Subject: folding frame for a six-rotor spraying drone

Hello,

We make drone hardware and sell it through farm-equipment dealers, who fit their own motors, pump and controller. They need a bare airframe, with its tank, for a six-rotor crop sprayer. One operator takes it to the field in a pickup, opens it without tools and refills it all day. We expect to sell 2,000 a year.

It carries 22 L of spray. Take-off mass will reach 48 kg, of which the frame with its tank may be 10 kg. Each rotor lifts up to 150 N; please design for 1.5 times that. It must survive a level landing at 3 g, fully loaded. Folded, without motors, it must fit 1,200 x 1,000 mm and stand no taller than 700 mm. Leave 140 mm for stubble under the tank and its outlet. The tank must drain when level, through a fitting for 12 mm hose, and its filler must be at least 90 mm wide.

The dealers' equipment fixes some sizes. Motors clamp on 40 mm round tube, with their axes 40 mm beyond its end, and turn 30 inch propellers. Their leads, a 14 mm bundle, must run under cover. The battery is 52 V, 7 kg, 230 to 265 mm long, 160 wide and 115 high, and is held by a 25 mm strap. Each motor draws 20 A in hover and 60 A for seconds; pump and controller add 5 A. Pump brackets need M4 threads on the tank's rear, in pairs 47, 71 and 83 mm apart.

It works in dust, sun and spray at up to 40 °C and is hosed down daily. Dealers must be able to replace a broken outer arm with hand tools.

Works cost must stay under 300 dollars. We are a plastics and light-metal shop without composites work, and four people assemble by hand.

Regards,
Purchasing

## Design

**What the brief asks of the structure**

1. **Loads.** In hover each rotor lifts 48 x 9.81 / 6 = 78 N. The arm is designed for 1.5 x 150 = 225 N at the motor's axis, 40 mm beyond the tube. A level 3 g landing puts 48 x 9.81 x 3 / 4 = 353 N on each of four legs. If a skid drags with a friction of 0.5, each leg also sees 177 N along the skid.

2. **Span.** A 30 inch propeller is 762 mm across. In a hexagon, neighbouring motors are as far apart as each is from the centre. Tubes that end at 790 mm put the motor axes at 830 mm, so the blades pass 68 mm apart. The span is then 1,580 mm, and the arms must fold.

**Folding six arms into a ring**

3. **Sideways, not down.** A downward hinge puts the lift's moment about the fold axis. A latch 50 mm from that axis would carry 225 x 0.455 / 0.05 = 2.0 kN. About a vertical axis the lift has no moment, so the arms fold sideways, all clockwise.

4. **Where they fold.** The hinges stand 375 mm out, with their pivots 30 mm beside the arm and 376 mm apart. The outer arm reaches 415 mm beyond the hinge, past its neighbour's pivot, so it folds 112° and lies outside that hinge. A swivelling clip there holds it: the throat is 36 mm wide and snaps over the 40 mm tube. The price is an order of work: an arm can close only after the neighbour that holds it has swung about 70° out of its way.

**A hinge without play**

5. **Screw sleeve, not a pin.** A cross pin with 0.1 mm of play, 30 mm from the pivot, lets the arm's end move 0.1 x 415 / 30 = 1.4 mm. Here the outer tube lies in an open cradle on the fixed half. The moving half completes the cradle's 51 x 6 thread, and a hand-turned sleeve wedges both onto the tube with a cone. An O-ring in the sleeve resists loosening and keeps it parked.

6. **Nylon for the moving half only.** There are 12,000 of each hinge half a year, with forks, ribs and threads. The cost aim speaks for mouldings in PA6-GF30, and the moving half is one. The fixed half's cradle sees 225 x 0.445 = 100 N m at its root. Its wall is 3.5 mm, with a radius of 2.5 mm at the block and 0.5 mm in the thread roots. I estimate up to 107 MPa in those radii. Nylon bears about 110 at room temperature, and heat may use up that margin. An arm that breaks here drops the drone, so the fixed half is of 6061-T6, hard anodised lest its thread seize in the aluminium sleeve. Its yield is 275 / 107 = 2.6 times the stress, for more money and 0.1 kg more on each arm.

7. **Pivot.** A 6 mm shoulder screw runs in flanged bushes. Two disc springs under its nut press on the flanges, so that an unlocked arm stays where it is put. The metal fork is too stiff to pass their force on, so a spacer carries it through the lower cheek to the flange. Between cheek and flange, the springs would have to be squeezed together each time an arm is fitted.

**Getting 159 N m into a thin tube**

8. **Tubes.** Both are 40 mm outside with a 1.5 mm wall. At the root socket's mouth the aluminium inner tube carries 225 x 0.67 = 151 N m over a section modulus of 1,683 mm³, which is 90 MPa. The outer tubes are carbon for their mass, and bought cut and drilled.

9. **Root.** Plates clamped straight on the tube would squeeze it oval. Instead it is bonded 72 mm deep into an extruded socket, which stands as a web between two 2 mm plates of 7075-T6. At mid-socket, 225 x 0.706 = 159 N m over the 51 mm between the plates' middles gives 3.1 kN of push and pull. The cross bolt lies level, on the tube's neutral axis. It leaves half-round ways 16.5 mm high for the leads.

**Tank, battery and legs as one stack**

10. **Stack.** The tank hangs between the legs with the battery on top of it, under the body. A battery on the canopy would put 7 kg, and the operator's hands, up at the height of the rotors. The room over the battery plate is 134 mm high. Three seats for the rear stop give about 231, 248 and 265 mm of length.

11. **Legs.** They lean 19.5°, parallel to the tank's flanks. The tank's screws pass through them 326 mm up from the skid. There a landing bends each leg with 353 x 0.109 = 38 N m. Over about 219 mm³, net of the hole, that is 175 MPa, and twice as much if one skid takes it all. 6061-T6 yields near 275, so the legs are of 7075-T6, which yields near 500.

12. **Tank.** It is HDPE, 3 mm thick, and rotomoulded, because 2,000 a year don't repay a blow mould. Its floor falls 2.7° to the outlet at the front. All its screws go into blind inserts or welded blind bosses, so none reaches the liquid. Both necks are moulded separately and spin-welded on, which keeps their threads to size.

**125 A in a body that is hosed down**

13. **Power.** Six motors and the accessories draw 125 A in hover and 365 A for seconds. The battery plug bears 200 A lasting and 400 A for 10 s. Each of the two 16 mm² leads loses 125² x 0.0011 = 17 W per metre. They end on a board that is to have a fused outlet for each arm; outlets, fuses and copper tracks aren't in the model yet. Pulling the plug is the only switch, and the battery's own protection is the only main fuse. The buyer must say whether it cuts off a shorted lead; otherwise a main fuse is needed.

14. **Water.** A sponge gasket lies under the canopy, wedge-shaped rubber collars close the arm ports, bungs close the arms' inner ends, and a duckbill valve drains the floor.

**How the pieces are made**

- Injection moulded: shell, canopy, the hinges' moving halves, clips, leg fittings, and the tank's necks and caps. The leg sockets are then bored, since draft would leave the tubes loose.
- Forged, then machined: the hinges' fixed halves. From solid, each would take 132 x 84 x 51 mm of bar, or 1.5 kg. They have no pockets like a moulding's, since those would have to be milled.
- Laser cut: the two body plates, which need no tool. Stamped: 16,000 rung plates a year.
- Extruded, then machined: root sockets, arm liners and lock sleeves.
- Sawn and drilled in jigs: inner arms, legs and skids.
- Routed phenolic laminate: deck and battery plate.
- Bought: carbon tubes, shoulder screws, bushes, springs, O-rings, plug, terminals, valves, hose cartridge, inserts and bosses.

**Order of assembly**

1. Bed the bottom plate in the shell; fit the grommets, leg sockets, board and lead lugs.
2. Build each inner arm with liner, collar, hinge base, root socket and clip; lower it until its dowels enter the bottom plate, and screw it down. Close with the top plate.
3. Bond and pin the outer tubes to their leaves; fit pivots, caps and sleeves.
4. Build two leg ladders and bolt them in.
5. Fit out the tank, raise it between the legs and bolt it.
6. Clamp on the plug holder; fit deck, gasket and canopy.

To replace an outer arm, a dealer takes off the canopy and deck, unplugs and draws the leads, unscrews the sleeve and undoes one pivot nut with a 3 mm key and an 8 mm spanner.

**Check against the brief**

- 22 L: to be tested. Sprayer tanks are commonly 5 % larger than their filling, which leaves room for foam, so this one needs 22 x 1.05 = 23.1 L. With its rear 212 mm behind the centre it would hold 22.3 L to the brim. The rear stands at 232 mm, which adds about 0.33 x 0.15 x 0.02 m, or 1 L, so I estimate 23.3 L, to be worked out from the model before release; under the outlet only 21 mm are to spare.
- Frame of 10 kg: not shown yet; I estimate 9.6 kg, of which 0.6 kg is the price of the metal hinge halves. The two main leads bring it to 9.7 kg and leave 0.3 kg for the board's sockets and fuses; to be weighed once these are chosen.
- 225 N per arm: met in the tubes, with 90 MPa in aluminium that yields near 275, and 100 N m / 1,683 mm³ = 59 MPa in carbon, which bears several hundred. In nylon, the hinge's fixed half would have next to no margin when cool and might fall short at 40 °C, hence the metal; the hinge is to be tested, hot and damp. Its fatigue, which hard anodising worsens, has to be worked out.
- 3 g landing: met in the legs, where drag adds at most 177 x 326 / 370 = 156 MPa to the 175, against a yield near 500; their nylon fittings and the tank's bosses are to be tested.
- Folded size: met, about 1,020 x 895 mm and 622 mm high.
- Stubble clearance: met with the outlet plugged, 161 mm. A hose that bends more than 21 mm below that would miss it, so a short elbow must be added, which isn't drawn yet.
- Draining when level: to be tested. Nose-up by 5°, I expect 0.5 L to stay.
- Filler: met, 104 mm. The 12 mm hose fitting and the M4 pairs: met, for hose 12 mm outside and at 47, 71 and 83 mm.
- Motor seat and propellers: met, with 68 mm between blades.
- Leads: met, 16.5 mm beside the root bolt. They need at least 50 mm of slack at each hinge to fold.
- Battery and strap: met in height, 115 of 134 mm, and in width, 160 on a 206 mm plate; the strap's slot is 26 mm wide. A 265 mm pack has under 1 mm of play, less than a rotomoulded tank's tolerance, so the rearmost seat must move back.
- Current: met in the plug. The board's terminals are rated at 350 A, so 365 A for seconds is to be tested. Their maker must rate them for that, or larger ones replace them: the peak heats them (365 / 350)² = 1.09 times as much as their rated current, and only briefly, after a hover at (125 / 350)² = 0.13 times.
- Opening without tools, and arm replacement: met, by hand-turned sleeves, and with hexagon keys and a spanner.
- Dust, sun, spray, hosing and 40 °C: to be tested, with the sleeves' grip under vibration. The white tank and necks need UV-stabilised HDPE, still to be specified.
- 2,000 a year: the processes suit it. Whether four people can keep up isn't shown; the time for over 200 screws a frame has to be worked out.
- 300 dollars: not costed, which must precede release, and the metal hinge halves work against it. The rotomoulded tank and phenolic instead of carbon sheet serve it.

One trade-off remains. The liquid's centre is about 8 mm ahead of the rotors' centre, so a full tank moves the balance by 22 x 8 / 48 = 4 mm, which the controller must trim.

design.py (build123d, millimetres) builds the pieces and their assembly, and ends with product, the parts list, where each made piece names the folder of its shop programs. Its other words: bodies: what moves as one, the first standing still; joins: how the copies of a body hold; joints: a tree, each at 0 in the pose drawn; after: joints that move first; holds_by: the pair that keeps a setting, or hand, or load; stops: copies that meet at the end of a range; followers: pushed along until they touch; cables: drawn only; order: each copy with the way it comes from, and how far; show: about six seconds of the product at work; comes_out: pulls right out; slings: cloth or cord fast to two bodies; limbs: a latch, tab or flap that bends as part of its piece; carries: the load of its use; yearly: how many are made in a year; spec: the ratings, loads, sizes and flows of such a product; tools: tool points with their payload. Part 1 of 3:

FILE: design.py
import math
from functools import cache

from build123d import *

# Folding six-arm spray drone frame, sold without motors, pump, controller or battery. +y is the front, the filler's end.

DRAFT, FINE_DRAFT = 1, 0.6
VENT_D = 6  # the duckbill valves that vent the tank and drain the body

# Arms. Along an arm, R counts from the body's centre and X from the pivot.
ARMS, ARM_Z = 6, 538
TUBE_D, TUBE_WALL, INNER_WALL = 40, 1.5, 1.5
ROOT_R, HINGE_R, TIP_R = 88, 375, 790
HINGE_SIDE, FOLD = 30, 112
SOCKET_D, SOCKET_X, SOCKET_END = 46, -69, -12
SOCKET_SCREWS = (-58, -28)
LINER_D, LINER_WALL, LINER_RIB, LINER_RIB_R, LINER_END = 36.7, 1.2, 8, 13, 5
KEY_D, KEY_L, KEY_IN, NOTCH_W = 3, 6, 3.5, 3.1  # a pin in a notch at each end of the inner arm stops and clocks what is bonded there
BLOCK_X, BLOCK_H, BLOCK_Y, FORK_H = (-3, 10), 24.5, 31, 20.2
LUG_X, LUG_R = -19, 9
MITRE_X, MITRE = -1, 14  # the oblique faces of both hinge halves
NOSE_CUT, STRIP_CUT, STRIP_H, CONE_X, NOSE_END, CONE_R = 7.5, 14.5, 16.3, 53, 63, 22.1
NOSE_FILLET, THREAD_FILLET, SLEEVE_LEAD_IN = 2.5, 0.5, 2  # the cradle carries the flight moment, and is rounded at the block and in its thread
PITCH, ROOT, CREST, CREST_W, FLANK, FIRST_CREST, CRESTS = 6, 23.5, 25.3, 1.5, 30, 16.5, 6
TUBE_X, SPIGOT_L, LAND_X = 9, 23, (34, 45)
PIN_HOLE, PIN_FLOOR, PINS_X = 3.1, 16.7, (16.5, 28.5)  # the pins are bonded in with the tube: they cross strip and tube, and end blind in the spigot
KNUCKLE_R, KNUCKLE_H = 7.5, 19.35
PIVOT_D, SHOULDER_L, BUSH_D, BUSH_CORE, BUSH_L = 6, 50, 8, 7.4, 8
CAP_D, CAP_H, CAP_EYE, PIVOT_HEAD_D, PIVOT_HEAD_H = 15, 3.5, 4, 10, 2.5
CAP_SEAT = PIVOT_HEAD_D + 0.1
PIVOT_SPACER_D, PIVOT_SPACER_Z, DISC_T, DISC_H = 10, (20.3, 26.3), 0.6, 0.7  # the disc springs are 0.95 high when free: 500 N, which the spacer leads to the bushes' flanges, brake the fold with about 0.7 N m
SLEEVE_X, SLEEVE_L, SLEEVE_D, SLEEVE_PARK = 14, 63, 56, 106  # tight on its cone, the sleeve has 4 of travel left, which closes the cone by 1.1
SLEEVE_TAPER, SLEEVE_COLLAR, SLEEVE_WAIST_D, SLEEVE_COLLAR_D = 40, 56, 49, 50.5
FLUTES, FLUTE_D, FLUTE_DEPTH = 30, 4, 0.8
THREAD_PLAY, SLEEVE_THREAD_L, SLEEVE_RELIEF_L, SLEEVE_STEP, SLEEVE_BORE = 0.25, 33, 9, 53.5, 40.4
RING_Z, RING_W, RING_GROOVE_D, RING_CORD = 56.5, 2.65, 43.6, 2  # O-ring 40 x 2 in silicone grease
CLIP_AT, CLIP_T, JAW_W, JAW_T, JAW_D, JAW_THROAT = (2.5, 38), 11, 15, 2.5, 40.1, 36  # each finger springs 2 mm, at 1.2 % strain, and the two hold the tube with 18 N or more; the jaw is a little thinner, to spring
CLIP_SINK = 1.8
BRAKE_D, BRAKE_CORD, BRAKE_ROOM, BRAKE_Z = 6, 2, 1.5, 18.9  # an O-ring 6 x 2 at each end of the clip's root brakes the swivel with 0.3 N m

# Body. Heights count from the arms' axes.
PLAN = [(44, 174), (134, 122), (143, 68), (172, 33)]
PLAN_ROUND = 12
SHELL_INSET, SHELL_WALL, SHELL_RIM, SHELL_CREASE, SHELL_TUCK, FLOOR_T = 2.3, 3, 26.5, 2, 6, 2
POD_Y, POD_H, POD_WALL = 108, 12, 2.2
PORT_R, PORT_D, COLLAR_D = 170.2, 44, 50
PORT_FLARE, COLLAR_FLARE = 2, 4  # the collar is a wedge, so that it presses on its port's flanks up to the rim
ROOT_H, ROOT_L, ROOT_BORE, ROOT_WALL, ROOT_FLAT, RAIL_Y, RAIL_W, RAIL_END = 24.5, 72, 40.3, 2, 23.5, 12, 7, 7
PLATE_T, TOP_INSET, BOTTOM_INSET, WELL_R, DRAIN_WELL_R = 2, 10.5, 9.5, 68, 44
FLOOR_Z = -ROOT_H - PLATE_T - FLOOR_T
TOP_Z = ROOT_H + PLATE_T
DECK_L, DECK_W, DECK_T, DECK_POSTS, DECK_RISE = 200, 130, 2, (52, 90), 12
BOARD_R, BOARD_T, BOARD_RISE, BOARD_SCREW_R, BOARD_SOCKET_R = 64, 1.6, 7, 55, 52
VOLTS = 52
LEAD_D, LEADS_AT, GROMMET_HOLE = 8.2, ((133, -30), (150, -30)), 12.5  # 16 mm2 silicone leads; they go in beside the battery bay
GROMMET_BORE, GROMMET_NECK, GROMMET_GROOVE = 7.5, 13, 3.5  # as free: it is tight on the lead, in the hole and across floor and plate
SPARE_WAYS = [(-x, -y) for x, y in LEADS_AT]  # for the leads of the buyer's pump and sensors
LEAD_BEARING, TERMINAL_AT, TERMINAL_W, TERMINAL_H, LUG_T, LUG_L = -30, (8, 13), 16, 10, 2, 28
TERMINAL_PITCH, TERMINAL_PIN, TERMINAL_HOLE = 2.54, 1.1, 1.6
CANOPY_WALL, CANOPY_LIP, CANOPY_SEAT, CANOPY_LEDGE, CANOPY_CROWN, CANOPY_EDGE = 2, 26, 28.5, 4.2, 84, 41
BAND_W, BAND_TAPER = 78, 0.04
APRON = ((48, -2), (BAND_W, CANOPY_LIP))
CANOPY_SCREWS, PILLAR_L, WELL_FLOOR = ((42, 147), (127, 73)), 18, 2.2
GASKET_T, GASKET_W = 3, 3.2

# Landing gear. S counts up a leg from the skid's axis.
LEG_D, LEG_WALL, LEG_LEAN, LEG_Y = 20, 1.5, 19.5, 68
SKID_X, SKID_Z, SKID_L = 292, 14, 494
LEG_TOP = (ARM_Z + FLOOR_Z - SKID_Z) / math.cos(math.radians(LEG_LEAN))
LEG_START, LEG_END = 11.5, LEG_TOP - 5
RUNG_S, HANGER_S, HOLDER_S = 139, 326, 448
LEG_SOCKET_D, LEG_SOCKET_L, LEG_BOLT, SOCKET_FACE, FLANGE_T, SLIT_W, SLIT_L = 25, 48, 25, 14, 5, 2.4, 17
FLANGE_BOLTS = [(x, y) for x in (-19, 9) for y in (-18, 18)]
RING_D, RING_L, EAR_Y, EAR_H, RUNG_W, RUNG_T, RUNG_END = 24.6, 25, 17, 3.75, 14, 2, 5
TEE_D, TEE_L, TEE_H, TEE_BOLT = 24.6, 36, 35, 23
FOOT_D, FOOT_L, FOOT_END = 28, 60, 5
HOLDER_W, HOLDER_L, HOLDER_H, HOLDER_WALL, HOLDER_GAP, HOLDER_SCREWS = 33, 56, 30, 2.2, 0.3, (13.4, 24.5)
PLUG_X, PLUG_T, PLUG_W, PLUG_Y, PLUG_PITCH = 18.5, 15, 32, (-20, 29), 15

# Tank. Heights count from the floor.
TANK_WALL, TANK_ROUND = 3, 7
TANK_SUMP, TANK_BELT, TANK_DECK, TANK_TOP = 187, 272, 360, 384
TANK_REAR, TANK_FRONT, TANK_RAKE = -232, 206, 13
TANK_FLANK, TANK_SCOOP, TANK_PANEL = 17.5, 6.5, 5
FILLER_Y, FILLER_D, FILLER_Z, HEAD_Z = 247, 115, 429, 380
OUTLET_Y, OUTLET_D, OUTLET_Z = 188, 38, 174
NECK_DEPTH, NECK_FLANK, NECK_PLAY = 2, 15, 0.3  # the necks' trapezoid thread
FILLER_PITCH, FILLER_TURNS, FILLER_THREAD, OUTLET_PITCH, OUTLET_TURNS, OUTLET_THREAD = 6, 2, (7, 22), 4, 1.5, (2, 10)  # the caps' threads, from the neck's mouth
FILLER_HOLE, FILLER_FLANGE, OUTLET_HOLE, OUTLET_FLANGE = 108, (118, 3.5), 32, (46, 2)  # the necks are spin-welded into these holes
SEAL_T, SEAL_SQUEEZED, LID_T = 3, 2, 2.4  # sponge, which a hand's torque can squeeze
FILLER_CAP_D, FILLER_CAP_H, FILLER_GRIP, TETHER_T, TETHER_W, TETHER_LOOP = 124, 37, -24, 2, 13, 62
LID_RIB_H, LID_HUB_D, LID_HUB_H, SKIRT_SLOT = 5, 31, 5.5, (28, 4.5)
HOSE_D, PORT_FLANGE_T, PORT_MOUTH, CARTRIDGE_D, CARTRIDGE_L, CARTRIDGE_HEAD = 12, 2, -8, 18, 20, 3
PANEL_INSERTS = [(35.5, 327), (41.5, 303), (35.5, 280), (23.5, 331), (23.5, 276)]
PANEL_TOP = 338  # the rear panel is flat up to here, beyond the flanges of its bosses
TRAY_W, TRAY_Y, TRAY_T = 206, (-127, 108), 3
TRAY_SCREWS = [(x, y) for x in (-92, 92) for y in (-117, 98)]
BRIDGE_SPAN, BRIDGE_X, STOP_Y = 36, 125, (-143, 100)
SPARE_STOPS = (-160, -177)  # the rear stop's seats for packs up to 265 long
INSERT_D, INSERT_L, INSERT_ROOM = 7, 12, 1.5  # M4 inserts, pressed hot into blind bosses that are moulded under the tank's top
BOSSES = {4: (9, 12, 0.8, 10), 5: (18, 30, 1.5, 13)}  # blind spin-weld bosses by thread: shank, flange, its thickness, length


def sin(angle):
    return math.sin(math.radians(angle))


def cos(angle):
    return math.cos(math.radians(angle))


def tan(angle):
    return math.tan(math.radians(angle))


def four(points):
    return [(sx * x, sy * y) for x, y in points for sx in (1, -1) for sy in (1, -1)]


def polar(r, angle, side=0):
    return (r * cos(angle) - side * sin(angle), r * sin(angle) + side * cos(angle))


def facing(at, way):
    return Plane(origin=at, z_dir=way).location


def turned(points, plane=Plane.XY):
    """A body of revolution about the plane's normal, from (radius, height) corners."""
    with BuildPart() as part:
        with BuildSketch(Plane.XZ):
            Polygon(*points, align=None)
        revolve(axis=Axis.Z)
    return plane.location * part.part


def pin(d, start, end, plane=Plane.XY, draft=0):
    """A round boss or core of diameter d at start, narrowing by its draft toward end."""
    return turned([(0, start), (d / 2, start), (d / 2 - abs(end - start) * tan(draft), end), (0, end)], plane)


def annulus(bore, outer, z0, z1):
    return turned([(bore / 2, z0), (outer / 2, z0), (outer / 2, z1), (bore / 2, z1)])


def slab(x0, x1, y0, y1, z0, z1):
    return Solid.make_box(x1 - x0, y1 - y0, z1 - z0, Plane((x0, y0, z0)))


def outline(points, radius=0, plane=Plane.XY):
    area = sum(a[0] * b[1] - a[1] * b[0] for a, b in zip(points, [*points[1:], points[0]]))
    with BuildSketch() as sketch:
        Polygon(*(points if area > 0 else points[::-1]), align=None)
        if radius:
            fillet(sketch.vertices(), radius)
    return plane.location * sketch.sketch


def oblong(u0, u1, v0, v1, radius=0, plane=Plane.XY):
    return outline([(u0, v0), (u1, v0), (u1, v1), (u0, v1)], radius, plane)


def drafted(sketch, amount, draft=DRAFT, both=False):
    """A sketch extruded along its normal, or against it, narrowing as it goes."""
    with BuildPart() as part:
        for face in sketch.faces():
            for length in (amount, -amount) if both else (amount,):
                base = face if length > 0 else -face
                add(Solid.extrude_taper(base, base.normal_at() * abs(length), draft) if draft else Solid.extrude(base, base.normal_at() * abs(length)))
    return part.part


def hexagon(flats, length, bore=0):
    with BuildPart() as part:
        with BuildSketch():
            RegularPolygon(flats / 2, 6, major_radius=False)
            if bore:
                Circle(bore / 2, mode=Mode.SUBTRACT)
        extrude(amount=length)
    return part.part


def lofted(sketches):
    return Solid.make_loft([sketch.face().outer_wire() for sketch in sketches], ruled=True)


def wound(section, r, z, start, angle, pitch=PITCH):
    """A section swept along a right-handed helix about Z, from the bearing start on through angle."""
    path = Edge.make_helix(pitch, pitch * angle / 360, r)
    return Pos(0, 0, z + pitch * start / 360) * Rot(0, 0, start) * Solid.sweep(section.face(), path, is_frenet=True)


def ridge(r0, w0, r1, w1, z, start, angle, pitch=PITCH):
    """A length of trapezoid thread."""
    return wound(outline([(r0, -w0 / 2), (r1, -w1 / 2), (r1, w1 / 2), (r0, w0 / 2)], plane=Plane.XZ), r0, z, start, angle, pitch)


def neck_thread(tip, width, pitch, z, first, last):
    """Half turns of a neck's thread, or of its cap's groove: so wide at the radius tip, and at the height z where they pass the bearing 0."""
    foot = tip - NECK_DEPTH - 0.3
    half_turn = ridge(foot, width + 2 * (tip - foot) * tan(NECK_FLANK), tip, width, z, 0, 180, pitch)
    return [Pos(0, 0, k * pitch / 2) * Rot(0, 0, 180 * k) * half_turn for k in range(round(2 * first), round(2 * last))]


def crests(first, count, start, angle):
    """The hinge's outside thread, 51 x 6, along X."""
    foot, floor = ROOT - 0.3, ROOT - 0.03
    half = CREST_W / 2 + (CREST - floor) * tan(FLANK)
    flank = [(foot, half + THREAD_FILLET), (floor, half + THREAD_FILLET), (floor, half), (CREST, CREST_W / 2)]
    with BuildSketch(Plane.XZ) as tooth:
        add(outline(flank + [(r, -z) for r, z in flank[::-1]]))
        fillet(tooth.vertices().group_by(Axis.X)[1].sort_by(Axis.Y)[1:3], THREAD_FILLET)
    one = wound(tooth.sketch, foot, first, start, angle)
    return [Plane.YZ.location * Pos(0, 0, PITCH * k) * one for k in range(count)]


DOWN = Rot(180, 0, 0)
ARM_ANGLES = [360 / ARMS * k for k in range(ARMS)]
PLUS_Y = Plane(origin=(0, 0, 0), x_dir=(1, 0, 0), z_dir=(0, 1, 0))
RAIL_ENDS = [(r, y) for r in (ROOT_R + RAIL_END, ROOT_R + ROOT_L - RAIL_END) for y in (-RAIL_Y, RAIL_Y)]
ROOT_MIDDLE = ROOT_R + ROOT_L / 2
RAIL_MIDDLES = [(ROOT_MIDDLE, y) for y in (-RAIL_Y, RAIL_Y)]
ROOT_HOLES, DOWEL_HOLES = ([polar(r, a, y) for a in ARM_ANGLES for r, y in points] for points in (RAIL_ENDS, RAIL_MIDDLES))
TERMINALS = [polar(TERMINAL_AT[0], LEAD_BEARING, side * TERMINAL_AT[1]) for side in (1, -1)]
TERMINAL_PINS = four([(TERMINAL_PITCH * (i + 0.5), TERMINAL_PITCH * (k + 0.5)) for i in range(3) for k in range(3)])
BOARD_HOLES = [polar(BOARD_SCREW_R, a + 180 / ARMS) for a in ARM_ANGLES]
LEG_TOP_X = SKID_X - LEG_TOP * sin(LEG_LEAN)
FLANGE_HOLES = four([(LEG_TOP_X + x, LEG_Y + y) for x, y in FLANGE_BOLTS])


# ---------------------------------------------------------------- body

@cache
def plan(inset, z=0):
    """The body's faceted outline, drawn in by inset."""
    half = PLAN + [(x, -y) for x, y in PLAN[::-1]]
    with BuildSketch() as sketch:
        add(outline(half + [(-x, y) for x, y in half[::-1]], PLAN_ROUND))
        if inset:
            offset(amount=-inset)
    return Pos(0, 0, z) * sketch.sketch


def roof_z(x, y):
    """The canopy's top: sloping wings, and between them an arched band with two shallow valleys."""
    arch = (y / PLAN[0][1]) ** 2
    wing = 62 - 19 * (x - 100) / 72 - 20 * arch
    edge = BAND_W - y * BAND_TAPER
    band = CANOPY_CROWN - (CANOPY_CROWN - CANOPY_EDGE) * arch - 2.5 * (1 - arch) * sin(180 * min(x / edge, 1)) ** 2
    blend = min(max((x - edge) / 34, 0), 1)
    return band + (wing - band) * blend * blend * (3 - 2 * blend)


@cache
def under_roof(depth):
    """All that lies at least depth under the canopy's top."""
    sections = []
    for y in range(-180, 181, 45):
        edge = BAND_W - y * BAND_TAPER
        points = []
        for x in (0, edge / 4, edge / 2, 3 * edge / 4, *(edge + step for step in (-5, 3, 10, 17, 24, 31, 39, 52)), 155, 180):
            across, along = roof_z(x + 0.5, y) - roof_z(abs(x - 0.5), y), roof_z(x, y + 0.5) - roof_z(x, y - 0.5)
            points.append((x, y, roof_z(x, y) - depth * math.hypot(1, across, along)))
        points = [(-x, y, z) for x, y, z in points[:0:-1]] + points
        knots = [x if abs(x) > 150 else x * BAND_W / edge for x, _, _ in points]  # the band's edge has one knot in all sections
        top = Edge.make_spline([Vector(point) for point in points], parameters=knots)
        corners = [points[-1], (180, y, -20), (-180, y, -20), points[0]]
        sections.append(Wire([top, *(Edge.make_line(a, b) for a, b in zip(corners, corners[1:]))]))
    return Solid.make_loft(sections)


def below_canopy(lift=0):
    """All that lies under the canopy's lower edge, which dips to the apron at the rear."""
    (x0, z0), (x1, z1) = APRON
    with BuildPart() as part:
        add(slab(-250, 250, -250, 250, -80, CANOPY_LIP + lift))
        add(drafted(outline([(-x0, z0 + lift), (x0, z0 + lift), (2 * x1 - x0, 2 * z1 - z0 + lift), (x0 - 2 * x1, 2 * z1 - z0 + lift)], plane=Plane.XZ.offset(130)), 130, 0), mode=Mode.SUBTRACT)
    return part.part


@cache
def make_canopy():
    low, seat = APRON[0][1] - 2, TOP_Z + PILLAR_L
    spread = (CANOPY_SEAT - low) * tan(DRAFT)
    with BuildPart() as room:
        add(drafted(plan(CANOPY_LEDGE, CANOPY_SEAT), 70))
        add(under_roof(CANOPY_WALL), mode=Mode.INTERSECT)
        add(drafted(plan(CANOPY_WALL - spread, low - 1), CANOPY_SEAT - low + 1))
        with Locations(*four(CANOPY_SCREWS)):
            add(pin(12, seat + 20, seat, draft=DRAFT), mode=Mode.SUBTRACT)  # bosses
    with BuildPart() as part:
        add(drafted(plan(-spread, low), 100))
        add(under_roof(0), mode=Mode.INTERSECT)
        fillet(part.faces().sort_by(SortBy.AREA, reverse=True)[:2].sort_by(Axis.Z)[-1].edges(), 3)
        add(room.part, mode=Mode.SUBTRACT)
        add(below_canopy(), mode=Mode.SUBTRACT)
        with Locations(*four(CANOPY_SCREWS)):
            add(pin(7.9, seat + 20, seat + WELL_FLOOR, draft=DRAFT), mode=Mode.SUBTRACT)
            add(pin(3.4, seat - 1, seat + 3), mode=Mode.SUBTRACT)
    return part.part


@cache
def make_canopy_gasket():
    with BuildPart() as part:
        extrude(plan(SHELL_INSET), GASKET_T)
        extrude(plan(SHELL_INSET + GASKET_W), GASKET_T, mode=Mode.SUBTRACT)
    return part.part


def tub(inset, floor):
    """The shell's form: nearly upright to the crease, tucked in below it."""
    with BuildPart() as part:
        add(drafted(plan(SHELL_INSET + inset, SHELL_RIM), SHELL_CREASE - SHELL_RIM))
        add(drafted(plan(SHELL_INSET + inset + (SHELL_RIM - SHELL_CREASE) * tan(DRAFT), SHELL_CREASE), floor - SHELL_CREASE, SHELL_TUCK))
    return part.part


def port_outline(top, flare):
    """An arm port across its arm. It is open to the rim and closed by its collar."""
    r = PORT_D / 2
    with BuildSketch(Plane.YZ) as sketch:
        with BuildLine():
            side = (r * cos(flare), -r * sin(flare))
            Polyline(side, (side[0] + (top - side[1]) * tan(flare), top), (-side[0] - (top - side[1]) * tan(flare), top), (-side[0], side[1]))
            ThreePointArc((-side[0], side[1]), (0, -r), side)
        make_face()
    return sketch.sketch


def port_room():
    return drafted(Pos(PORT_R - 12, 0) * port_outline(SHELL_RIM + 1, PORT_FLARE), 20, 0)


@cache
def make_body_shell():
    tuck = SHELL_INSET + (SHELL_RIM - SHELL_CREASE) * tan(DRAFT) + (SHELL_CREASE - FLOOR_Z) * tan(SHELL_TUCK)
    bottom = FLOOR_Z - POD_H
    with BuildPart() as cells:  # the skirts are cored out from below
        add(drafted(plan(tuck + POD_WALL + POD_H * tan(SHELL_TUCK), bottom), POD_H))
        add(drafted(oblong(-150, 150, POD_Y + POD_WALL, 200, plane=Plane.XY.offset(bottom)), POD_H), mode=Mode.INTERSECT)
        for x in (-80, -40, 0, 40, 80):
            add(drafted(oblong(x - 0.9, x + 0.9, POD_Y, 200, plane=Plane.XY.offset(FLOOR_Z)), -POD_H, FINE_DRAFT), mode=Mode.SUBTRACT)
    with BuildPart() as pod:
        add(drafted(plan(tuck, FLOOR_Z), -POD_H, SHELL_TUCK))
        add(drafted(oblong(-150, 150, POD_Y - 0.3, 200, plane=Plane.XY.offset(FLOOR_Z)), -POD_H), mode=Mode.INTERSECT)
        add(cells.part, mode=Mode.SUBTRACT)
        for angle, sides in ((60, (-13, -5, 3, 11, 19)), (120, (13, 5, -3, -11, -19))):  # vents under the ports
            for y in sides:
                add(Rot(0, 0, angle) * drafted(oblong(160, 175, y - 2.2, y + 2.2, plane=Plane.XY.offset(bottom)), POD_H - 2), mode=Mode.SUBTRACT)
    vee = [(-2.4, 1), (-0.8, -1), (0.8, -1), (2.4, 1)]
    flute = lofted([Pos(0, PLAN[0][1] - tuck + (z - FLOOR_Z) * tan(SHELL_TUCK), z) * outline(vee) for z in (bottom - 1, -10)])
    with BuildPart() as part:
        add(tub(0, FLOOR_Z))
        add(tub(SHELL_WALL, FLOOR_Z + FLOOR_T), mode=Mode.SUBTRACT)
        with PolarLocations(0, 2):
            add(pod.part)
            for x in range(-30, 31, 10):  # the fluted panel at each end
                add(Pos(x, 0) * flute, mode=Mode.SUBTRACT)
        with PolarLocations(0, ARMS):
            add(port_room(), mode=Mode.SUBTRACT)
        with Locations(*BOARD_HOLES):  # blind bosses for the board's inserts
            add(pin(8.4, FLOOR_Z, FLOOR_Z - 7, draft=DRAFT))
            add(pin(4, FLOOR_Z + FLOOR_T, FLOOR_Z - 5.5), mode=Mode.SUBTRACT)
        for d, holes in ((7.6, ROOT_HOLES), (4.5, FLANGE_HOLES), (GROMMET_HOLE, [*LEADS_AT, *SPARE_WAYS]), (VENT_D - 0.3, [(0, 0)])):  # the root screws' heads pass through and bear on the plate
            with Locations(*holes):
                add(pin(d, FLOOR_Z, FLOOR_Z + FLOOR_T), mode=Mode.SUBTRACT)
    return part.part


@cache
def make_port_collar():
    with BuildPart() as part:
        add(drafted(port_outline(SHELL_RIM, COLLAR_FLARE), -7, 0))
        add(turned([(0, 0), (COLLAR_D / 2, 0), (COLLAR_D / 2, 4), (COLLAR_D / 2 - 1.5, 5.5), (0, 5.5)], Plane.YZ))
        add(pin(TUBE_D - 1, -8, 6, Plane.YZ), mode=Mode.SUBTRACT)
    return part.part


def plate_window(angle, end):
    """It lightens a plate between two arms, and leaves an inner and an outer ring."""
    return outline([polar(r, angle, side * (r / 2 - ROOT_FLAT) / cos(30)) for r, side in ((ROOT_R + 4, -1), (end, -1), (end, 1), (ROOT_R + 4, 1))], 8)


@cache
def make_bottom_plate():
    with BuildPart() as part:
        with BuildSketch():
            add(plan(BOTTOM_INSET))
            Circle(DRAIN_WELL_R, mode=Mode.SUBTRACT)
            add([plate_window(angle, 140) for angle in (90, 270)], mode=Mode.SUBTRACT)
            for d, holes in ((4.5, ROOT_HOLES + FLANGE_HOLES), (4.2, DOWEL_HOLES), (3.4, BOARD_HOLES), (GROMMET_HOLE, [*LEADS_AT, *SPARE_WAYS])):
                with Locations(*holes):
                    Circle(d / 2, mode=Mode.SUBTRACT)
        extrude(amount=PLATE_T)
    return part.part


@cache
def make_top_plate():
    with BuildPart() as part:
        with BuildSketch():
            add(plan(TOP_INSET))
            add(outline([polar(WELL_R / cos(30), a + 30) for a in ARM_ANGLES], 20), mode=Mode.SUBTRACT)
            add([plate_window(a + 30, 138 if a % 180 == 60 else 128) for a in ARM_ANGLES], mode=Mode.SUBTRACT)
            for d, holes in ((4.5, ROOT_HOLES + DOWEL_HOLES), (3.4, four([*CANOPY_SCREWS, DECK_POSTS]))):
                with Locations(*holes):
                    Circle(d / 2, mode=Mode.SUBTRACT)
        extrude(amount=PLATE_T)
    return part.part


@cache
def make_deck():  # for the buyer's flight controller
    with BuildPart() as part:
        with BuildSketch():
            RectangleRounded(DECK_W, DECK_L, 12)
            with Locations(*four([DECK_POSTS])):
                Circle(3.4 / 2, mode=Mode.SUBTRACT)
            with GridLocations(32, 56, 4, 3):
                SlotOverall(40, 8, rotation=90, mode=Mode.SUBTRACT)
        extrude(amount=DECK_T)
    return part.part


def root_section():
    with BuildSketch() as sketch:
        Circle(ROOT_BORE / 2 + ROOT_WALL)
        with Locations((RAIL_Y, 0), (-RAIL_Y, 0)):
            Rectangle(RAIL_W, 2 * ROOT_H)
        Rectangle(2 * ROOT_FLAT, 9)
        fillet(sketch.vertices(), 0.6)
        Circle(ROOT_BORE / 2, mode=Mode.SUBTRACT)
    return sketch.sketch


ROOT_LEAD_IN = 0.8


@cache
def make_root_socket():  # the arm bears in its bore, and as a web between the plates it turns the arm's moment into their push and pull
    mouth, r = ROOT_R + ROOT_L, ROOT_BORE / 2
    with BuildPart() as part:
        extrude(Plane.YZ.offset(ROOT_R) * root_section(), ROOT_L)
        add(turned([(0, mouth), (r + ROOT_LEAD_IN, mouth), (r - 1, mouth - ROOT_LEAD_IN - 1), (0, mouth - ROOT_LEAD_IN - 1)], Plane.YZ), mode=Mode.SUBTRACT)
        with Locations(*RAIL_ENDS, *RAIL_MIDDLES):
            Cylinder(4 / 2, 2 * ROOT_H, mode=Mode.SUBTRACT)  # M4; the two in the middle of the underside are reamed for dowels
        with Locations((ROOT_MIDDLE, 0)):
            Cylinder(4.2 / 2, 2 * ROOT_FLAT, rotation=(90, 0, 0), mode=Mode.SUBTRACT)
        add(Pos(ROOT_R + KEY_IN, 0) * pin(KEY_D, 0, ROOT_FLAT, PLUS_Y), mode=Mode.SUBTRACT)
    return part.part


@cache
def make_power_board():
    with BuildPart() as part:
        with BuildSketch():
            Circle(BOARD_R)
            with Locations(*BOARD_HOLES):
                Circle(3.2 / 2, mode=Mode.SUBTRACT)
            with Locations(*[Location(at, LEAD_BEARING) for at in TERMINALS]), Locations(*TERMINAL_PINS):
                Circle(TERMINAL_HOLE / 2, mode=Mode.SUBTRACT)
        extrude(amount=BOARD_T)
    return part.part


# ---------------------------------------------------------------- arms

@cache
def make_inner_arm():
    with BuildPart() as part:
        with BuildSketch(Plane.YZ.offset(ROOT_R)):
            Circle(TUBE_D / 2)
            Circle(TUBE_D / 2 - INNER_WALL, mode=Mode.SUBTRACT)
        extrude(amount=HINGE_R + SOCKET_END - ROOT_R)
        with Locations((ROOT_MIDDLE, 0)):
            Cylinder(4.2 / 2, TUBE_D, rotation=(90, 0, 0), mode=Mode.SUBTRACT)
        with BuildSketch(PLUS_Y):
            with Locations((ROOT_R, 0), (HINGE_R + SOCKET_END, 0)):
                SlotOverall(2 * KEY_IN + KEY_D, NOTCH_W)
        extrude(amount=TUBE_D, mode=Mode.SUBTRACT)
        with Locations(*[Location((HINGE_R + x, 0, 0), (a, 0, 0)) for x in SOCKET_SCREWS for a in (0, 90)]):
            Cylinder(4.2 / 2, TUBE_D, mode=Mode.SUBTRACT)
    return part.part


LINER_X = (SOCKET_SCREWS[0] - LINER_END, SOCKET_END)


def liner_section():
    bore = LINER_D / 2 - LINER_WALL
    with BuildSketch() as way_through:
        Circle(bore)
        with PolarLocations(LINER_RIB_R + LINER_RIB / 2, 4):
            Circle(LINER_RIB / 2, mode=Mode.SUBTRACT)
        fillet([corner for corner in way_through.vertices() if min(abs(corner.X), abs(corner.Y)) > 1], 1)
    with BuildSketch() as sketch:
        Circle(LINER_D / 2)
        add(way_through.sketch, mode=Mode.SUBTRACT)
    return sketch.sketch


@cache
def make_arm_liner():  # its four ribs are the nuts of the hinge screws
    with BuildPart() as part:
        extrude(Plane.YZ.offset(LINER_X[0]) * liner_section(), LINER_X[1] - LINER_X[0])
        with Locations(*[Location((x, 0, 0), (a, 0, 0)) for x in SOCKET_SCREWS for a in (0, 90)]):
            Cylinder(4 / 2, TUBE_D, mode=Mode.SUBTRACT)  # M4
        add(Pos(SOCKET_END - KEY_IN, 0) * pin(KEY_D, 0, LINER_D, PLUS_Y), mode=Mode.SUBTRACT)
    return part.part


def mitre(gap=0):
    return Plane(origin=(MITRE_X + gap, 0, 0), z_dir=(cos(MITRE), -sin(MITRE), 0))


def fork_room():
    """What is left open for the leaf and the tube: the cradle, and the gap between the cheeks."""
    r, far = TUBE_D / 2 + 0.03, 70
    with BuildPart() as part:
        add(pin(2 * r, -30, 90, Plane.YZ))
        add(drafted(outline([(0, r), (0, -r), (-far, -r - far * tan(FINE_DRAFT)), (-far, r + far * tan(FINE_DRAFT))], plane=Plane.YZ.offset(-30)), 120, 0))
        split(bisect_by=mitre())
    return part.part


def fork_recess():
    """The fork's back wall is thinned beside the barrel."""
    return drafted(oblong(-10.4, 0, -FORK_H + 0.05, FORK_H - 0.05, plane=Plane.XZ.offset(HINGE_SIDE + LUG_R)), -HINGE_SIDE - LUG_R + 14.5, FINE_DRAFT)


def ear_room():
    return drafted(oblong(-8, 15, -FORK_H - 0.55, FORK_H + 0.55, plane=Plane.XZ.offset(-BLOCK_Y - 40)), 40, FINE_DRAFT)


SOCKET_BORE = TUBE_D + 0.08


def socket_room(cored):
    """The inner arm's seat, and behind it the way for the motor leads."""
    r = SOCKET_BORE / 2
    mouth, deep = (r - 0.01, r - 0.49) if cored else (r, r)
    return turned([(0, SOCKET_X), (r + 0.6, SOCKET_X), (mouth, SOCKET_X + 0.6), (deep, SOCKET_END), (18.6, SOCKET_END), (18.3, BLOCK_X[1]), (0, BLOCK_X[1])], Plane.YZ)


@cache
def make_hinge_base(cored=False):
    """The fixed half. cored: before its socket is bored to size."""
    back, front = BLOCK_X
    flank, ear_y = -HINGE_SIDE - LUG_R, CLIP_AT[1]
    with BuildPart() as barrel:
        add(pin(SOCKET_D, SOCKET_X - 5, front + 5, Plane.YZ))
    with BuildPart() as nose:
        heel, rim = front - 0.3, ROOT + NOSE_FILLET + 0.5
        add(turned([(0, front - 1), (rim, front - 1), (rim, heel), (ROOT, heel), (ROOT, CONE_X), (CONE_R, NOSE_END), (TUBE_D / 2 - 1, NOSE_END + 0.4), (0, NOSE_END + 0.4)], Plane.YZ))
        fillet(nose.edges().filter_by(GeomType.CIRCLE).group_by(Axis.X)[1].sort_by(SortBy.RADIUS)[0], NOSE_FILLET)
        Box(4 * NOSE_END, 4 * rim, 2 * BLOCK_H, mode=Mode.INTERSECT)
        add(crests(FIRST_CREST, CRESTS, -120, 240))
        split(bisect_by=PLUS_Y.offset(-NOSE_CUT))
    with BuildSketch() as block:
        add(outline([(front, flank), (front, ear_y + 6.5), (back, ear_y + 6.5), (back, 0), (LUG_X, -9), (LUG_X, flank)]))
        fillet(block.vertices().group_by(Axis.Y)[0].sort_by(Axis.X)[-1], LUG_R)
        fillet(block.vertices().group_by(Axis.Y)[0].sort_by(Axis.X)[0], 3)
        fillet(block.vertices().group_by(Axis.Y)[-1], 6)
    with BuildPart() as recess:
        add(fork_recess())
        add(barrel.part, mode=Mode.SUBTRACT)
    with BuildPart() as part:
        add(turned([(0, SOCKET_X), (SOCKET_D / 2 - 0.6, SOCKET_X), (SOCKET_D / 2, SOCKET_X + 0.6), (SOCKET_D / 2, front - 1), (0, front - 1)], Plane.YZ))
        add(drafted(block.sketch, BLOCK_H, FINE_DRAFT, both=True))
        add(nose.part)
        with Locations(*[Location((x, 0, 0), (a, 0, 0)) for x in SOCKET_SCREWS for a in (0, 90, 180, 270)]):
            add(pin(9.6, 19, SOCKET_D / 2 + 0.3, draft=8))
            add(pin(4.5, 15, 25), mode=Mode.SUBTRACT)
        with Locations(*[Location((sum(SOCKET_SCREWS) / 2, 0, 0), (a, 0, 0)) for a in (0, 180)]):
            add(pin(13, 19, SOCKET_D / 2 + 1.2, draft=8))
        add(fork_room(), mode=Mode.SUBTRACT)
        add(ear_room(), mode=Mode.SUBTRACT)
        add(recess.part, mode=Mode.SUBTRACT)
        add(socket_room(cored), mode=Mode.SUBTRACT)
        with Locations(CLIP_AT):  # the clip bolt's head is sunk, and its nut is held
            add(pin(6.2, BLOCK_H, BLOCK_H - CLIP_SINK, draft=DRAFT), mode=Mode.SUBTRACT)
            add(Pos(0, 0, -BLOCK_H) * hexagon(5.7, CLIP_SINK), mode=Mode.SUBTRACT)
        with Locations((0, -HINGE_SIDE)):  # the pivot's spacer reaches through the lower cheek
            add(pin(PIVOT_SPACER_D + 0.1, -BLOCK_H, -FORK_H), mode=Mode.SUBTRACT)
        for d, at in ((PIVOT_D + 0.2, (0, -HINGE_SIDE)), (3.2, CLIP_AT)):
            with Locations(at):
                Cylinder(d / 2, 2 * BLOCK_H, mode=Mode.SUBTRACT)
    return part.part


STRIP_EDGE = Plane(origin=(TUBE_X, -STRIP_CUT, 0), z_dir=(-sin(FINE_DRAFT), -cos(FINE_DRAFT), 0))


@cache
def make_hinge_leaf(cored=False):
    """The moving half. cored: as it leaves the mould, before the bushes' seat is reamed."""
    r, barrel_r, play = TUBE_D / 2, 5.7, 0.3
    bore, land = r - TUBE_WALL - 0.06, r + 0.03
    ring = turned([(0, -12), (r - 0.6, -12), (r - 0.25, TUBE_X), (0, TUBE_X)], Plane.YZ)
    with BuildPart() as strip:
        add(turned([(r - 0.5, TUBE_X - 2), (ROOT, TUBE_X - 2), (ROOT, CONE_X), (CONE_R, NOSE_END), (land, NOSE_END), (land, LAND_X[1]),
                    (land + (LAND_X[0] - TUBE_X) * tan(0.52), LAND_X[0]), (land, TUBE_X), (r - 0.5, TUBE_X)], Plane.YZ))  # under the sleeve's cone it lies on the tube
        add(crests(FIRST_CREST - PITCH, CRESTS + 1, 115, 130))
        split(bisect_by=STRIP_EDGE)
        for side in (1, -1):  # the thread runs out into two flats
            split(bisect_by=Plane(origin=(0, -STRIP_CUT, side * STRIP_H), z_dir=(0, sin(2), -side * cos(2))))
    with BuildSketch() as neck:
        with Locations((0, -HINGE_SIDE)):
            Circle(KNUCKLE_R)
        add(outline([(-KNUCKLE_R + 0.2, -HINGE_SIDE), (KNUCKLE_R - 0.2, -HINGE_SIDE - 1), (TUBE_X - 0.3, -ROOT - 1), (TUBE_X, -STRIP_CUT), (TUBE_X, -6), (-8, -6)]))
    with BuildPart() as grooves:  # they leave the knuckle's five ribs
        for z in (-13.2, -4.4, 4.4, 13.2):
            add(drafted(oblong(-45, -5, z - 3.2, z + 3.2, plane=Plane.YZ.offset(-10)), TUBE_X + 7, FINE_DRAFT))
        add(ring, mode=Mode.SUBTRACT)
        with Locations((0, -HINGE_SIDE)):
            Cylinder(barrel_r, 50, mode=Mode.SUBTRACT)
        add(drafted(outline([(0.6, -HINGE_SIDE + barrel_r - 0.05), (barrel_r - 0.1, -HINGE_SIDE - 0.9), (TUBE_X, -HINGE_SIDE + 4), (TUBE_X, -HINGE_SIDE + barrel_r + 0.8)]), 25, 0, both=True), mode=Mode.SUBTRACT)
    with BuildPart() as part:
        extrude(neck.sketch, KNUCKLE_H, both=True)
        add(ring)
        split(bisect_by=mitre(play))
        add(grooves.part, mode=Mode.SUBTRACT)
        add(strip.part)
        add(turned([(0, TUBE_X), (bore, TUBE_X), (bore - 0.2, TUBE_X + SPIGOT_L - 1), (bore - 0.8, TUBE_X + SPIGOT_L), (0, TUBE_X + SPIGOT_L)], Plane.YZ))
        add(pin(32.6, -12, TUBE_X + SPIGOT_L, Plane.YZ, 1), mode=Mode.SUBTRACT)
        with Locations((0, -HINGE_SIDE)):
            Cylinder((BUSH_CORE if cored else BUSH_D) / 2, 2 * KNUCKLE_H, mode=Mode.SUBTRACT)
        with Locations(*[(x, 0) for x in PINS_X]):
            add(pin(PIN_HOLE, PIN_FLOOR, 26, Plane.XZ), mode=Mode.SUBTRACT)
    return part.part


@cache
def make_outer_tube():  # its end is the 40 mm motor seat
    with BuildPart() as part:
        with BuildSketch(Plane.YZ.offset(TUBE_X)):
            Circle(TUBE_D / 2)
            Circle(TUBE_D / 2 - TUBE_WALL, mode=Mode.SUBTRACT)
        extrude(amount=TIP_R - HINGE_R - TUBE_X)
        with Locations(*[(x, 0) for x in PINS_X]):
            add(pin(PIN_HOLE, 15, 25, Plane.XZ), mode=Mode.SUBTRACT)
    return part.part


def sleeve_section():
    with BuildSketch() as sketch:
        Circle(SLEEVE_D / 2)
        with PolarLocations(SLEEVE_D / 2 - FLUTE_DEPTH + FLUTE_D / 2, FLUTES):
            Circle(FLUTE_D / 2, mode=Mode.SUBTRACT)
    return sketch.sketch


def cone_r(z):
    """The sleeve's inner cone, z from its mouth: it wedges the nose and the strip onto the tube."""
    return ROOT + (CONE_R - ROOT) * (z + SLEEVE_X - CONE_X) / (NOSE_END - CONE_X)


SLEEVE_MINOR, SLEEVE_MAJOR, SLEEVE_RELIEF = ROOT + THREAD_PLAY, CREST + THREAD_PLAY, CREST + THREAD_PLAY + 0.15
GROOVE_W = CREST_W + 0.1
SLEEVE_OUTSIDE = [(SLEEVE_COLLAR_D / 2 - 0.8, SLEEVE_L), (SLEEVE_COLLAR_D / 2, SLEEVE_L - 0.8), (SLEEVE_COLLAR_D / 2, SLEEVE_COLLAR + 2),
                  (SLEEVE_WAIST_D / 2, SLEEVE_COLLAR - 2), (SLEEVE_D / 2, SLEEVE_TAPER + 2)]
SLEEVE_CONE = SLEEVE_THREAD_L + SLEEVE_RELIEF_L


@cache
def make_lock_sleeve():
    bore = SLEEVE_BORE / 2
    with BuildPart() as part:
        extrude(sleeve_section(), SLEEVE_L)
        add(turned([*SLEEVE_OUTSIDE, (SLEEVE_D / 2 + 1, SLEEVE_TAPER + 2), (SLEEVE_D / 2 + 1, SLEEVE_L)]), mode=Mode.SUBTRACT)
        add(turned([(0, 0), (SLEEVE_MINOR + SLEEVE_LEAD_IN, 0), (SLEEVE_MINOR, SLEEVE_LEAD_IN), (SLEEVE_MINOR, SLEEVE_THREAD_L), (SLEEVE_RELIEF, SLEEVE_THREAD_L),
                    (SLEEVE_RELIEF, SLEEVE_CONE), (cone_r(SLEEVE_CONE), SLEEVE_CONE), (cone_r(SLEEVE_STEP), SLEEVE_STEP), (bore, SLEEVE_STEP),
                    (bore, RING_Z), (RING_GROOVE_D / 2, RING_Z), (RING_GROOVE_D / 2, RING_Z + RING_W), (bore, RING_Z + RING_W), (bore, SLEEVE_L), (0, SLEEVE_L)]), mode=Mode.SUBTRACT)
        foot = SLEEVE_MINOR - 0.3
        half_turn = ridge(foot, GROOVE_W + 2 * (SLEEVE_MAJOR - foot) * tan(FLANK), SLEEVE_MAJOR, GROOVE_W, 0, 0, 180)
        for k in range(-3, 11):
            add(Pos(0, 0, FIRST_CREST - SLEEVE_X + k * PITCH / 2) * Rot(0, 0, 180 * k) * half_turn, mode=Mode.SUBTRACT)
    return part.part


@cache
def make_pivot_cap():
    seat = CAP_SEAT / 2
    return turned([(CAP_EYE / 2, CAP_H), (CAP_D / 2 - 0.5, CAP_H), (CAP_D / 2, CAP_H - 0.5), (CAP_D / 2, 0), (seat + 0.3, 0), (seat, 0.3), (seat, PIVOT_HEAD_H), (CAP_EYE / 2, PIVOT_HEAD_H)])


# A clip lies along its arm in flight. Swung out, it stands square to its neighbour's folded tube and reaches that tube's axis.
CLIP_ANGLE = 360 / ARMS - FOLD + 90
NEIGHBOUR = polar(HINGE_R, 360 / ARMS, -HINGE_SIDE)
CLIP_REACH = (NEIGHBOUR[0] - HINGE_R - CLIP_AT[0]) * cos(CLIP_ANGLE) + (NEIGHBOUR[1] - CLIP_AT[1]) * sin(CLIP_ANGLE) + HINGE_SIDE
FINGER_ROOT = polar(JAW_D / 2, 132)


@cache
def make_clip():
    r, out, root_h, root_r = TUBE_D / 2, TUBE_D / 2 + JAW_T, FORK_H + 0.1, CLIP_T / 2
    root, lip = FINGER_ROOT, (math.sqrt(JAW_D ** 2 - JAW_THROAT ** 2) / 2, JAW_THROAT / 2)
    tip = [lip, (11.5, JAW_THROAT / 2 + 0.4), (21, JAW_THROAT / 2 + 4.8), (20.1, JAW_THROAT / 2 + 6.9), (10.5, JAW_THROAT / 2 + 2.9), (0, out - 0.1)]
    with BuildSketch(Plane.XZ.shift_origin((CLIP_REACH, 0, 0))) as jaw:
        with BuildLine():
            for side in (1, -1):
                Polyline(*[(x, side * z) for x, z in tip])
                ThreePointArc(*[(x, side * z) for x, z in (root, polar(JAW_D / 2, 105), lip)])
            ThreePointArc(root, (-r, 0), (root[0], -root[1]))
            ThreePointArc(tip[-1], (-out, 0), (0, -tip[-1][1]))
        make_face()
    waist = [(3, root_h - 0.2), (7.5, root_h - 0.2), (20, 15.5), (CLIP_REACH - 15.5, 15.5), (CLIP_REACH - r, 7.5), (CLIP_REACH - r - 1.4, 0.1)]
    cell = drafted(oblong(-4.4, 4.4, -2.5, 2.5, plane=Plane.XZ.offset(JAW_W / 2)), 1.2 - JAW_W / 2)
    dimple = pin(2.8, JAW_W / 2, 1.2, Plane.XZ, DRAFT)
    pockets = [Pos(x, 0, z) * cell for x in (8.3, 19.3, 30.3, 41.3) for z in (-10.5, -3.5, 3.5, 10.5)]
    pockets += [Pos(x, 0, side * z) * dimple for x, z in ((6.6, 16.2), (11, 15.8), (CLIP_REACH - 19.4, 12.6)) for side in (1, -1)]
    heel = CLIP_AT[1] - BLOCK_Y - 0.05
    with BuildPart() as part:
        add(drafted(outline(waist + [(x, -z) for x, z in waist[-2::-1]], plane=Plane.XZ), CLIP_T / 2, FINE_DRAFT, both=True))
        add(drafted(jaw.sketch, JAW_W / 2, FINE_DRAFT, both=True))
        Cylinder(root_r, 2 * root_h, rotation=(0, 0, 180))
        for height, toe in ((15, [(4, -5), (5, -heel), (7.5, -heel), (8, -5)]),
                            (10, [(-2, -4), (-3, 1.5), (-8.6, 0), polar(heel, -90 - CLIP_ANGLE, -5.5), polar(heel, -90 - CLIP_ANGLE, -3)])):
            add(drafted(outline(toe), height, 0, both=True))  # stops on the walls of the hinge block
        add([annulus(BRAKE_D, CLIP_T + 0.4, side * BRAKE_Z, side * root_h) for side in (1, -1)], mode=Mode.SUBTRACT)
        add(pockets + [Rot(180, 0, 0) * pocket for pocket in pockets], mode=Mode.SUBTRACT)
        Cylinder(3.2 / 2, 2 * root_h, rotation=(0, 0, 180), mode=Mode.SUBTRACT)
    return part.part


# ---------------------------------------------------------------- landing gear

LEG_HOLES = ((TEE_BOLT, 4.2), (HANGER_S, PIVOT_D + 0.1), (LEG_TOP - LEG_BOLT, 4.2))
LEVEL = Plane(origin=(0, 0, 0), x_dir=(cos(LEG_LEAN), 0, -sin(LEG_LEAN)), z_dir=(sin(LEG_LEAN), 0, cos(LEG_LEAN)))  # the horizontal, seen from a leg
PINCH, PINCH_W = (-17, 6 - LEG_SOCKET_L), 3.75


@cache
def make_leg():
    with BuildPart() as part:
        with BuildSketch(Plane.XY.offset(LEG_START)):
            Circle(LEG_D / 2)
            Circle(LEG_D / 2 - LEG_WALL, mode=Mode.SUBTRACT)
        extrude(amount=LEG_END - LEG_START)
        for s, d in LEG_HOLES:
            with Locations((0, 0, s)):
                Cylinder(d / 2, LEG_D, rotation=(0, 90, 0), mode=Mode.SUBTRACT)
    return part.part


@cache
def make_skid():
    with BuildPart() as part:
        with BuildSketch(Plane.XZ):
            Circle(LEG_D / 2)
            Circle(LEG_D / 2 - LEG_WALL, mode=Mode.SUBTRACT)
        extrude(amount=SKID_L / 2, both=True)
        with Locations((0, LEG_Y), (0, -LEG_Y)):
            Cylinder(4.2 / 2, LEG_D, rotation=(0, 90, 0), mode=Mode.SUBTRACT)
    return part.part


LEG_BORE, LEG_STOP = LEG_D + 0.15, LEG_END - LEG_TOP


def socket_bore(cored):
    r = LEG_BORE / 2
    mouth, deep = (r - 0.03, r - 0.46) if cored else (r, r)
    return turned([(0, -LEG_SOCKET_L), (r + 0.5, -LEG_SOCKET_L), (mouth, 0.5 - LEG_SOCKET_L), (deep, LEG_STOP), (8.7, LEG_STOP), (8.5, 10), (0, 10)])

@cache
def make_leg_socket(cored=False):
    """cored: as it leaves the mould, before it is bored and drilled."""
    seat = SOCKET_FACE + (LEG_BOLT + 4) * tan(FINE_DRAFT)
    with BuildPart() as flange:
        add(drafted(oblong(-24, 15, -24, 24, 5, Plane.XY.offset(10)), -22))
        split(bisect_by=LEVEL.offset(-FLANGE_T))
    with BuildPart() as ears:
        with BuildSketch(Plane.XZ):
            with Locations(PINCH):
                Circle(4.5)
            add(outline([(PINCH[0], PINCH[1] - 4.5), (-10, PINCH[1] - 5), (-10, PINCH[1] + 5), (PINCH[0], PINCH[1] + 4.5)]))
        extrude(amount=PINCH_W + 1, both=True)
        root = PINCH_W - (PINCH[0] + 10) * tan(FINE_DRAFT)
        add(drafted(oblong(-root, root, -LEG_SOCKET_L - 5, 0, plane=Plane.YZ.offset(-10)), -15, FINE_DRAFT), mode=Mode.INTERSECT)
    with BuildPart() as part:
        add(pin(LEG_SOCKET_D + 1.1, 8, -LEG_SOCKET_L, draft=FINE_DRAFT))
        add(flange.part)
        add(drafted(oblong(-seat, seat, -4.7, 4.7, plane=Plane.XY.offset(8)), -LEG_BOLT - 13, FINE_DRAFT))  # flat seats for the cross bolt
        add(lofted([oblong(-w, w, -y, y, plane=Plane.XY.offset(z)) for w, y, z in ((1.5, 20.5, -2), (1.2, 11.5, -21))]))
        split(bisect_by=LEVEL, keep=Keep.BOTTOM)
        add(ears.part)
        add(drafted(oblong(-SLIT_W / 2, SLIT_W / 2, -LEG_SOCKET_L - 1, SLIT_L - LEG_SOCKET_L, plane=Plane.YZ.offset(-23)), 18, FINE_DRAFT), mode=Mode.SUBTRACT)
        add(socket_bore(cored), mode=Mode.SUBTRACT)
        if not cored:
            with Locations((PINCH[0], 0, PINCH[1])):
                Cylinder(3.4 / 2, 10, rotation=(90, 0, 0), mode=Mode.SUBTRACT)
            with Locations((0, 0, -LEG_BOLT)):
                Cylinder(4.2 / 2, 30, rotation=(0, 90, 0), mode=Mode.SUBTRACT)
            add([LEVEL.location * Pos(x, y) * pin(4.5, 1, -FLANGE_T - 0.5) for x, y in FLANGE_BOLTS], mode=Mode.SUBTRACT)
    return part.part


def leg_ring():
    """A slit ring with two ears, which the rung's bolt draws shut."""
    with BuildPart() as part:
        for end in (RING_L / 2, -RING_L / 2):
            add(pin(RING_D, 0, end, draft=DRAFT))
        add(drafted(oblong(-EAR_H, EAR_H, 9, EAR_Y + 5.5), RUNG_W / 2, FINE_DRAFT, both=True))
        for end in (1, -1):
            add(turned([(0, 0), (LEG_D / 2, 0), (LEG_D / 2 + 0.12, end * (RING_L / 2 - 0.5)), (LEG_D / 2 + 0.6, end * RING_L / 2), (0, end * RING_L / 2)]), mode=Mode.SUBTRACT)
            add(drafted(oblong(-0.85, 0.85, 5, 30, plane=Plane.XY.offset(end * RING_L / 2)), -end * RING_L / 2, FINE_DRAFT), mode=Mode.SUBTRACT)
        with Locations((0, EAR_Y)):
            Cylinder(3.4 / 2, 10, rotation=(0, 90, 0), mode=Mode.SUBTRACT)
    return part.part


@cache
def make_rung_clamp():
    return leg_ring()


PAD_X, HANGER_FACE = TANK_FLANK + TANK_SCOOP - BOSSES[5][2], RING_D / 2 + 0.2
HANGER_GRIP = PAD_X + HANGER_FACE  # the tank screw's shoulder, which seats on the tank's insert and spares the leg its clamping force


@cache
def make_tank_hanger():
    with BuildPart() as part:
        add(leg_ring())
        add(drafted(oblong(-PAD_X - 1, 3 - PAD_X, -11.5, 11.5), 11, FINE_DRAFT, both=True))
        for y in (-8.5, 8.5):
            add(drafted(oblong(1 - PAD_X, -7.2, y - 1.2, y + 1.2), 10, FINE_DRAFT, both=True))
        add(pin(11, 1 - PAD_X, -10.5, Plane.YZ))
        add(pin(10.5, 10.5, HANGER_FACE, Plane.YZ))
        split(bisect_by=Plane.YZ.offset(-PAD_X))
        add(pin(PIVOT_D + 0.2, -30, 30, Plane.YZ), mode=Mode.SUBTRACT)
    return part.part


@cache
def make_rung_plate():
    with BuildPart() as part:
        with BuildSketch():
            RectangleRounded(2 * (LEG_Y - EAR_Y + RUNG_END), RUNG_W, 2)
            with GridLocations(2 * (LEG_Y - EAR_Y), 0, 2, 1):
                Circle(3.4 / 2, mode=Mode.SUBTRACT)
        extrude(amount=RUNG_T)
    return part.part


TEE_PAD = TEE_D / 2 - 0.2


def tee_bores():
    """The skid's seat from either end, and the leg's from above."""
    r = LEG_D / 2 + 0.1
    return [*(turned([(0, 0), (r, 0), (r + 0.17, end * (TEE_L / 2 - 0.5)), (r + 0.6, end * TEE_L / 2), (0, end * TEE_L / 2)], PLUS_Y) for end in (1, -1)),
            turned([(0, LEG_START), (r, LEG_START), (r + 0.22, TEE_H - 0.5), (r + 0.7, TEE_H), (0, TEE_H)])]


@cache
def make_skid_tee():
    with BuildPart() as part:
        add(pin(TEE_D, -TEE_L / 2, TEE_L / 2, PLUS_Y))
        add(turned([(0, 0), (TEE_D / 2 - 0.1, 0), (TEE_D / 2 + 0.1, 12), (TEE_D / 2 - 0.3, TEE_H), (0, TEE_H)]))
        with Locations((0, 0, 0), (0, 0, TEE_BOLT)):
            add([pin(10.4, end * 0.7, end, Plane.YZ, 8) for end in (TEE_PAD, -TEE_PAD)])
            add([pin(10.4, end * 1.1, end, Plane.YZ, 8) for end in (TEE_PAD, -TEE_PAD)], mode=Mode.SUBTRACT)
            add(pin(4.3, -20, 20, Plane.YZ), mode=Mode.SUBTRACT)
        for bore in tee_bores():
            add(bore, mode=Mode.SUBTRACT)
    return part.part


@cache
def make_foot():
    r, bore = FOOT_D / 2, LEG_D / 2 - 0.2
    grooves = [corner for z in (11, 24) for corner in ((r, z - 2), (r - 1.5, z - 0.7), (r - 1.5, z + 0.7), (r, z + 2))]
    with BuildPart() as part:
        add(turned([(0, 0), (r - 2.5, 0), (r, 2.5), *grooves, (r, 29), (LEG_D / 2 + 1.6, FOOT_L), (LEG_D / 2 + 0.4, FOOT_L), (bore, FOOT_L - 1.5), (bore, FOOT_END), (0, FOOT_END)]))
        with PolarLocations(bore + 1, 6):  # ribs that grip the skid
            add(pin(3.2, FOOT_END - 1, 35, draft=DRAFT))
    return part.part


HOLDER_BOSS_H = 10


def holder_half(side):
    """A saddle on the leg with four screw bosses, on the outer (1) or inner (-1) side."""
    face = Plane.YZ.offset(side * HOLDER_GAP)
    with BuildPart() as part:
        add(pin(LEG_D + 2 * HOLDER_WALL, -HOLDER_L, HOLDER_L))
        add(drafted(oblong(-20, 20, -HOLDER_L / 2, HOLDER_L / 2, plane=face), side * 15), mode=Mode.INTERSECT)
        add(drafted(oblong(-HOLDER_W / 2, HOLDER_W / 2, -HOLDER_L / 2, HOLDER_L / 2, 3, face), side * HOLDER_WALL))
        with Locations(*[(0, y, z) for y, z in four([HOLDER_SCREWS])]):
            add(pin(6, side * HOLDER_GAP, side * HOLDER_BOSS_H, Plane.YZ, FINE_DRAFT))
        add(pin(LEG_D, -HOLDER_L, HOLDER_L), mode=Mode.SUBTRACT)
        with Locations(*[(0, y, z) for y, z in four([HOLDER_SCREWS])]):
            add(pin(3.3 if side > 0 else 2.4, 0, side * HOLDER_BOSS_H, Plane.YZ, FINE_DRAFT), mode=Mode.SUBTRACT)
    return part.part


def plug_room():
    """The plug's chamber, the notches for its two ends, and the leg's seat."""
    face, w, l = Plane.YZ.offset(HOLDER_GAP), HOLDER_W / 2 - HOLDER_WALL, PLUG_W / 2 + 5 - HOLDER_WALL
    with BuildPart() as part:
        add(drafted(oblong(-w, w, -l, l, plane=face), HOLDER_H - HOLDER_GAP - HOLDER_WALL, FINE_DRAFT))
        add(drafted(oblong(-20, 20, -PLUG_W / 2 - 0.35, PLUG_W / 2 + 0.35, plane=face), PLUG_X + PLUG_T / 2 + 0.05 - HOLDER_GAP, FINE_DRAFT))
        add(pin(LEG_D, -HOLDER_L, HOLDER_L))
    return part.part


@cache
def make_plug_holder():
    w, l = HOLDER_W / 2, PLUG_W / 2 + 5
    with BuildPart() as part:
        add(drafted(oblong(-w, w, -l, l, 2.5, Plane.YZ.offset(HOLDER_GAP)), HOLDER_H - HOLDER_GAP, FINE_DRAFT))
        fillet(part.faces().sort_by(Axis.X)[-1].edges(), 2)
        add(holder_half(1))
        add(plug_room(), mode=Mode.SUBTRACT)
    return part.part


@cache
def make_plug_saddle():
    with BuildPart() as part:
        add(holder_half(-1))
        for y in (HOLDER_W / 2 - 1.3, 1.3 - HOLDER_W / 2):  # tongues that shut the plug in
            add(drafted(oblong(y - 1.1, y + 1.1, -PLUG_W / 2, PLUG_W / 2, plane=Plane.YZ.offset(-HOLDER_GAP)), PLUG_X - PLUG_T / 2 - 0.05 + HOLDER_GAP, FINE_DRAFT))
    return part.part


# ---------------------------------------------------------------- tank

FLANK_X = SKID_X - (TANK_BELT - SKID_Z) * tan(LEG_LEAN) - TANK_FLANK / cos(LEG_LEAN)
FILLER, OUTLET = Pos(0, FILLER_Y, FILLER_Z), Pos(0, OUTLET_Y, OUTLET_Z)
TUCK_SIDE, TUCK_REAR = -9, -38
CHIN = ((314, 338), (236, 244))
# Facets of the right half: a point, the bearing of the face, and how far it looks up. The floor falls to the keel and to the outlet
TANK_FACETS = [((0, 0, TANK_TOP), 0, 90), ((FLANK_X, 0, TANK_BELT), 0, LEG_LEAN), ((FLANK_X, 0, TANK_BELT), 0, TUCK_SIDE),
               ((0, TANK_REAR, TANK_BELT), -90, TANK_RAKE), ((0, TANK_REAR, TANK_BELT), -90, TUCK_REAR),
               ((0, TANK_FRONT, TANK_BELT), 90, 15), ((0, TANK_FRONT, TANK_BELT), 90, -8),
               ((130, TANK_REAR, TANK_BELT), -45, 11), ((130, TANK_REAR, TANK_BELT), -45, -22),
               ((134, TANK_FRONT, TANK_BELT), 45, 16), ((134, TANK_FRONT, TANK_BELT), 45, -8), ((0, OUTLET_Y, TANK_SUMP + 1), -50, -86.5)]
WELL_FACETS = [((0, 0, TANK_DECK), 0, -90), ((106, 0, TANK_DECK), 0, -10), ((0, 112, TANK_DECK), 90, -40), ((92, 112, TANK_DECK), 45, -25)]
STEP_FACETS = [((0, 0, TANK_DECK), 0, -90), ((0, -142, TANK_DECK), 90, -50)]
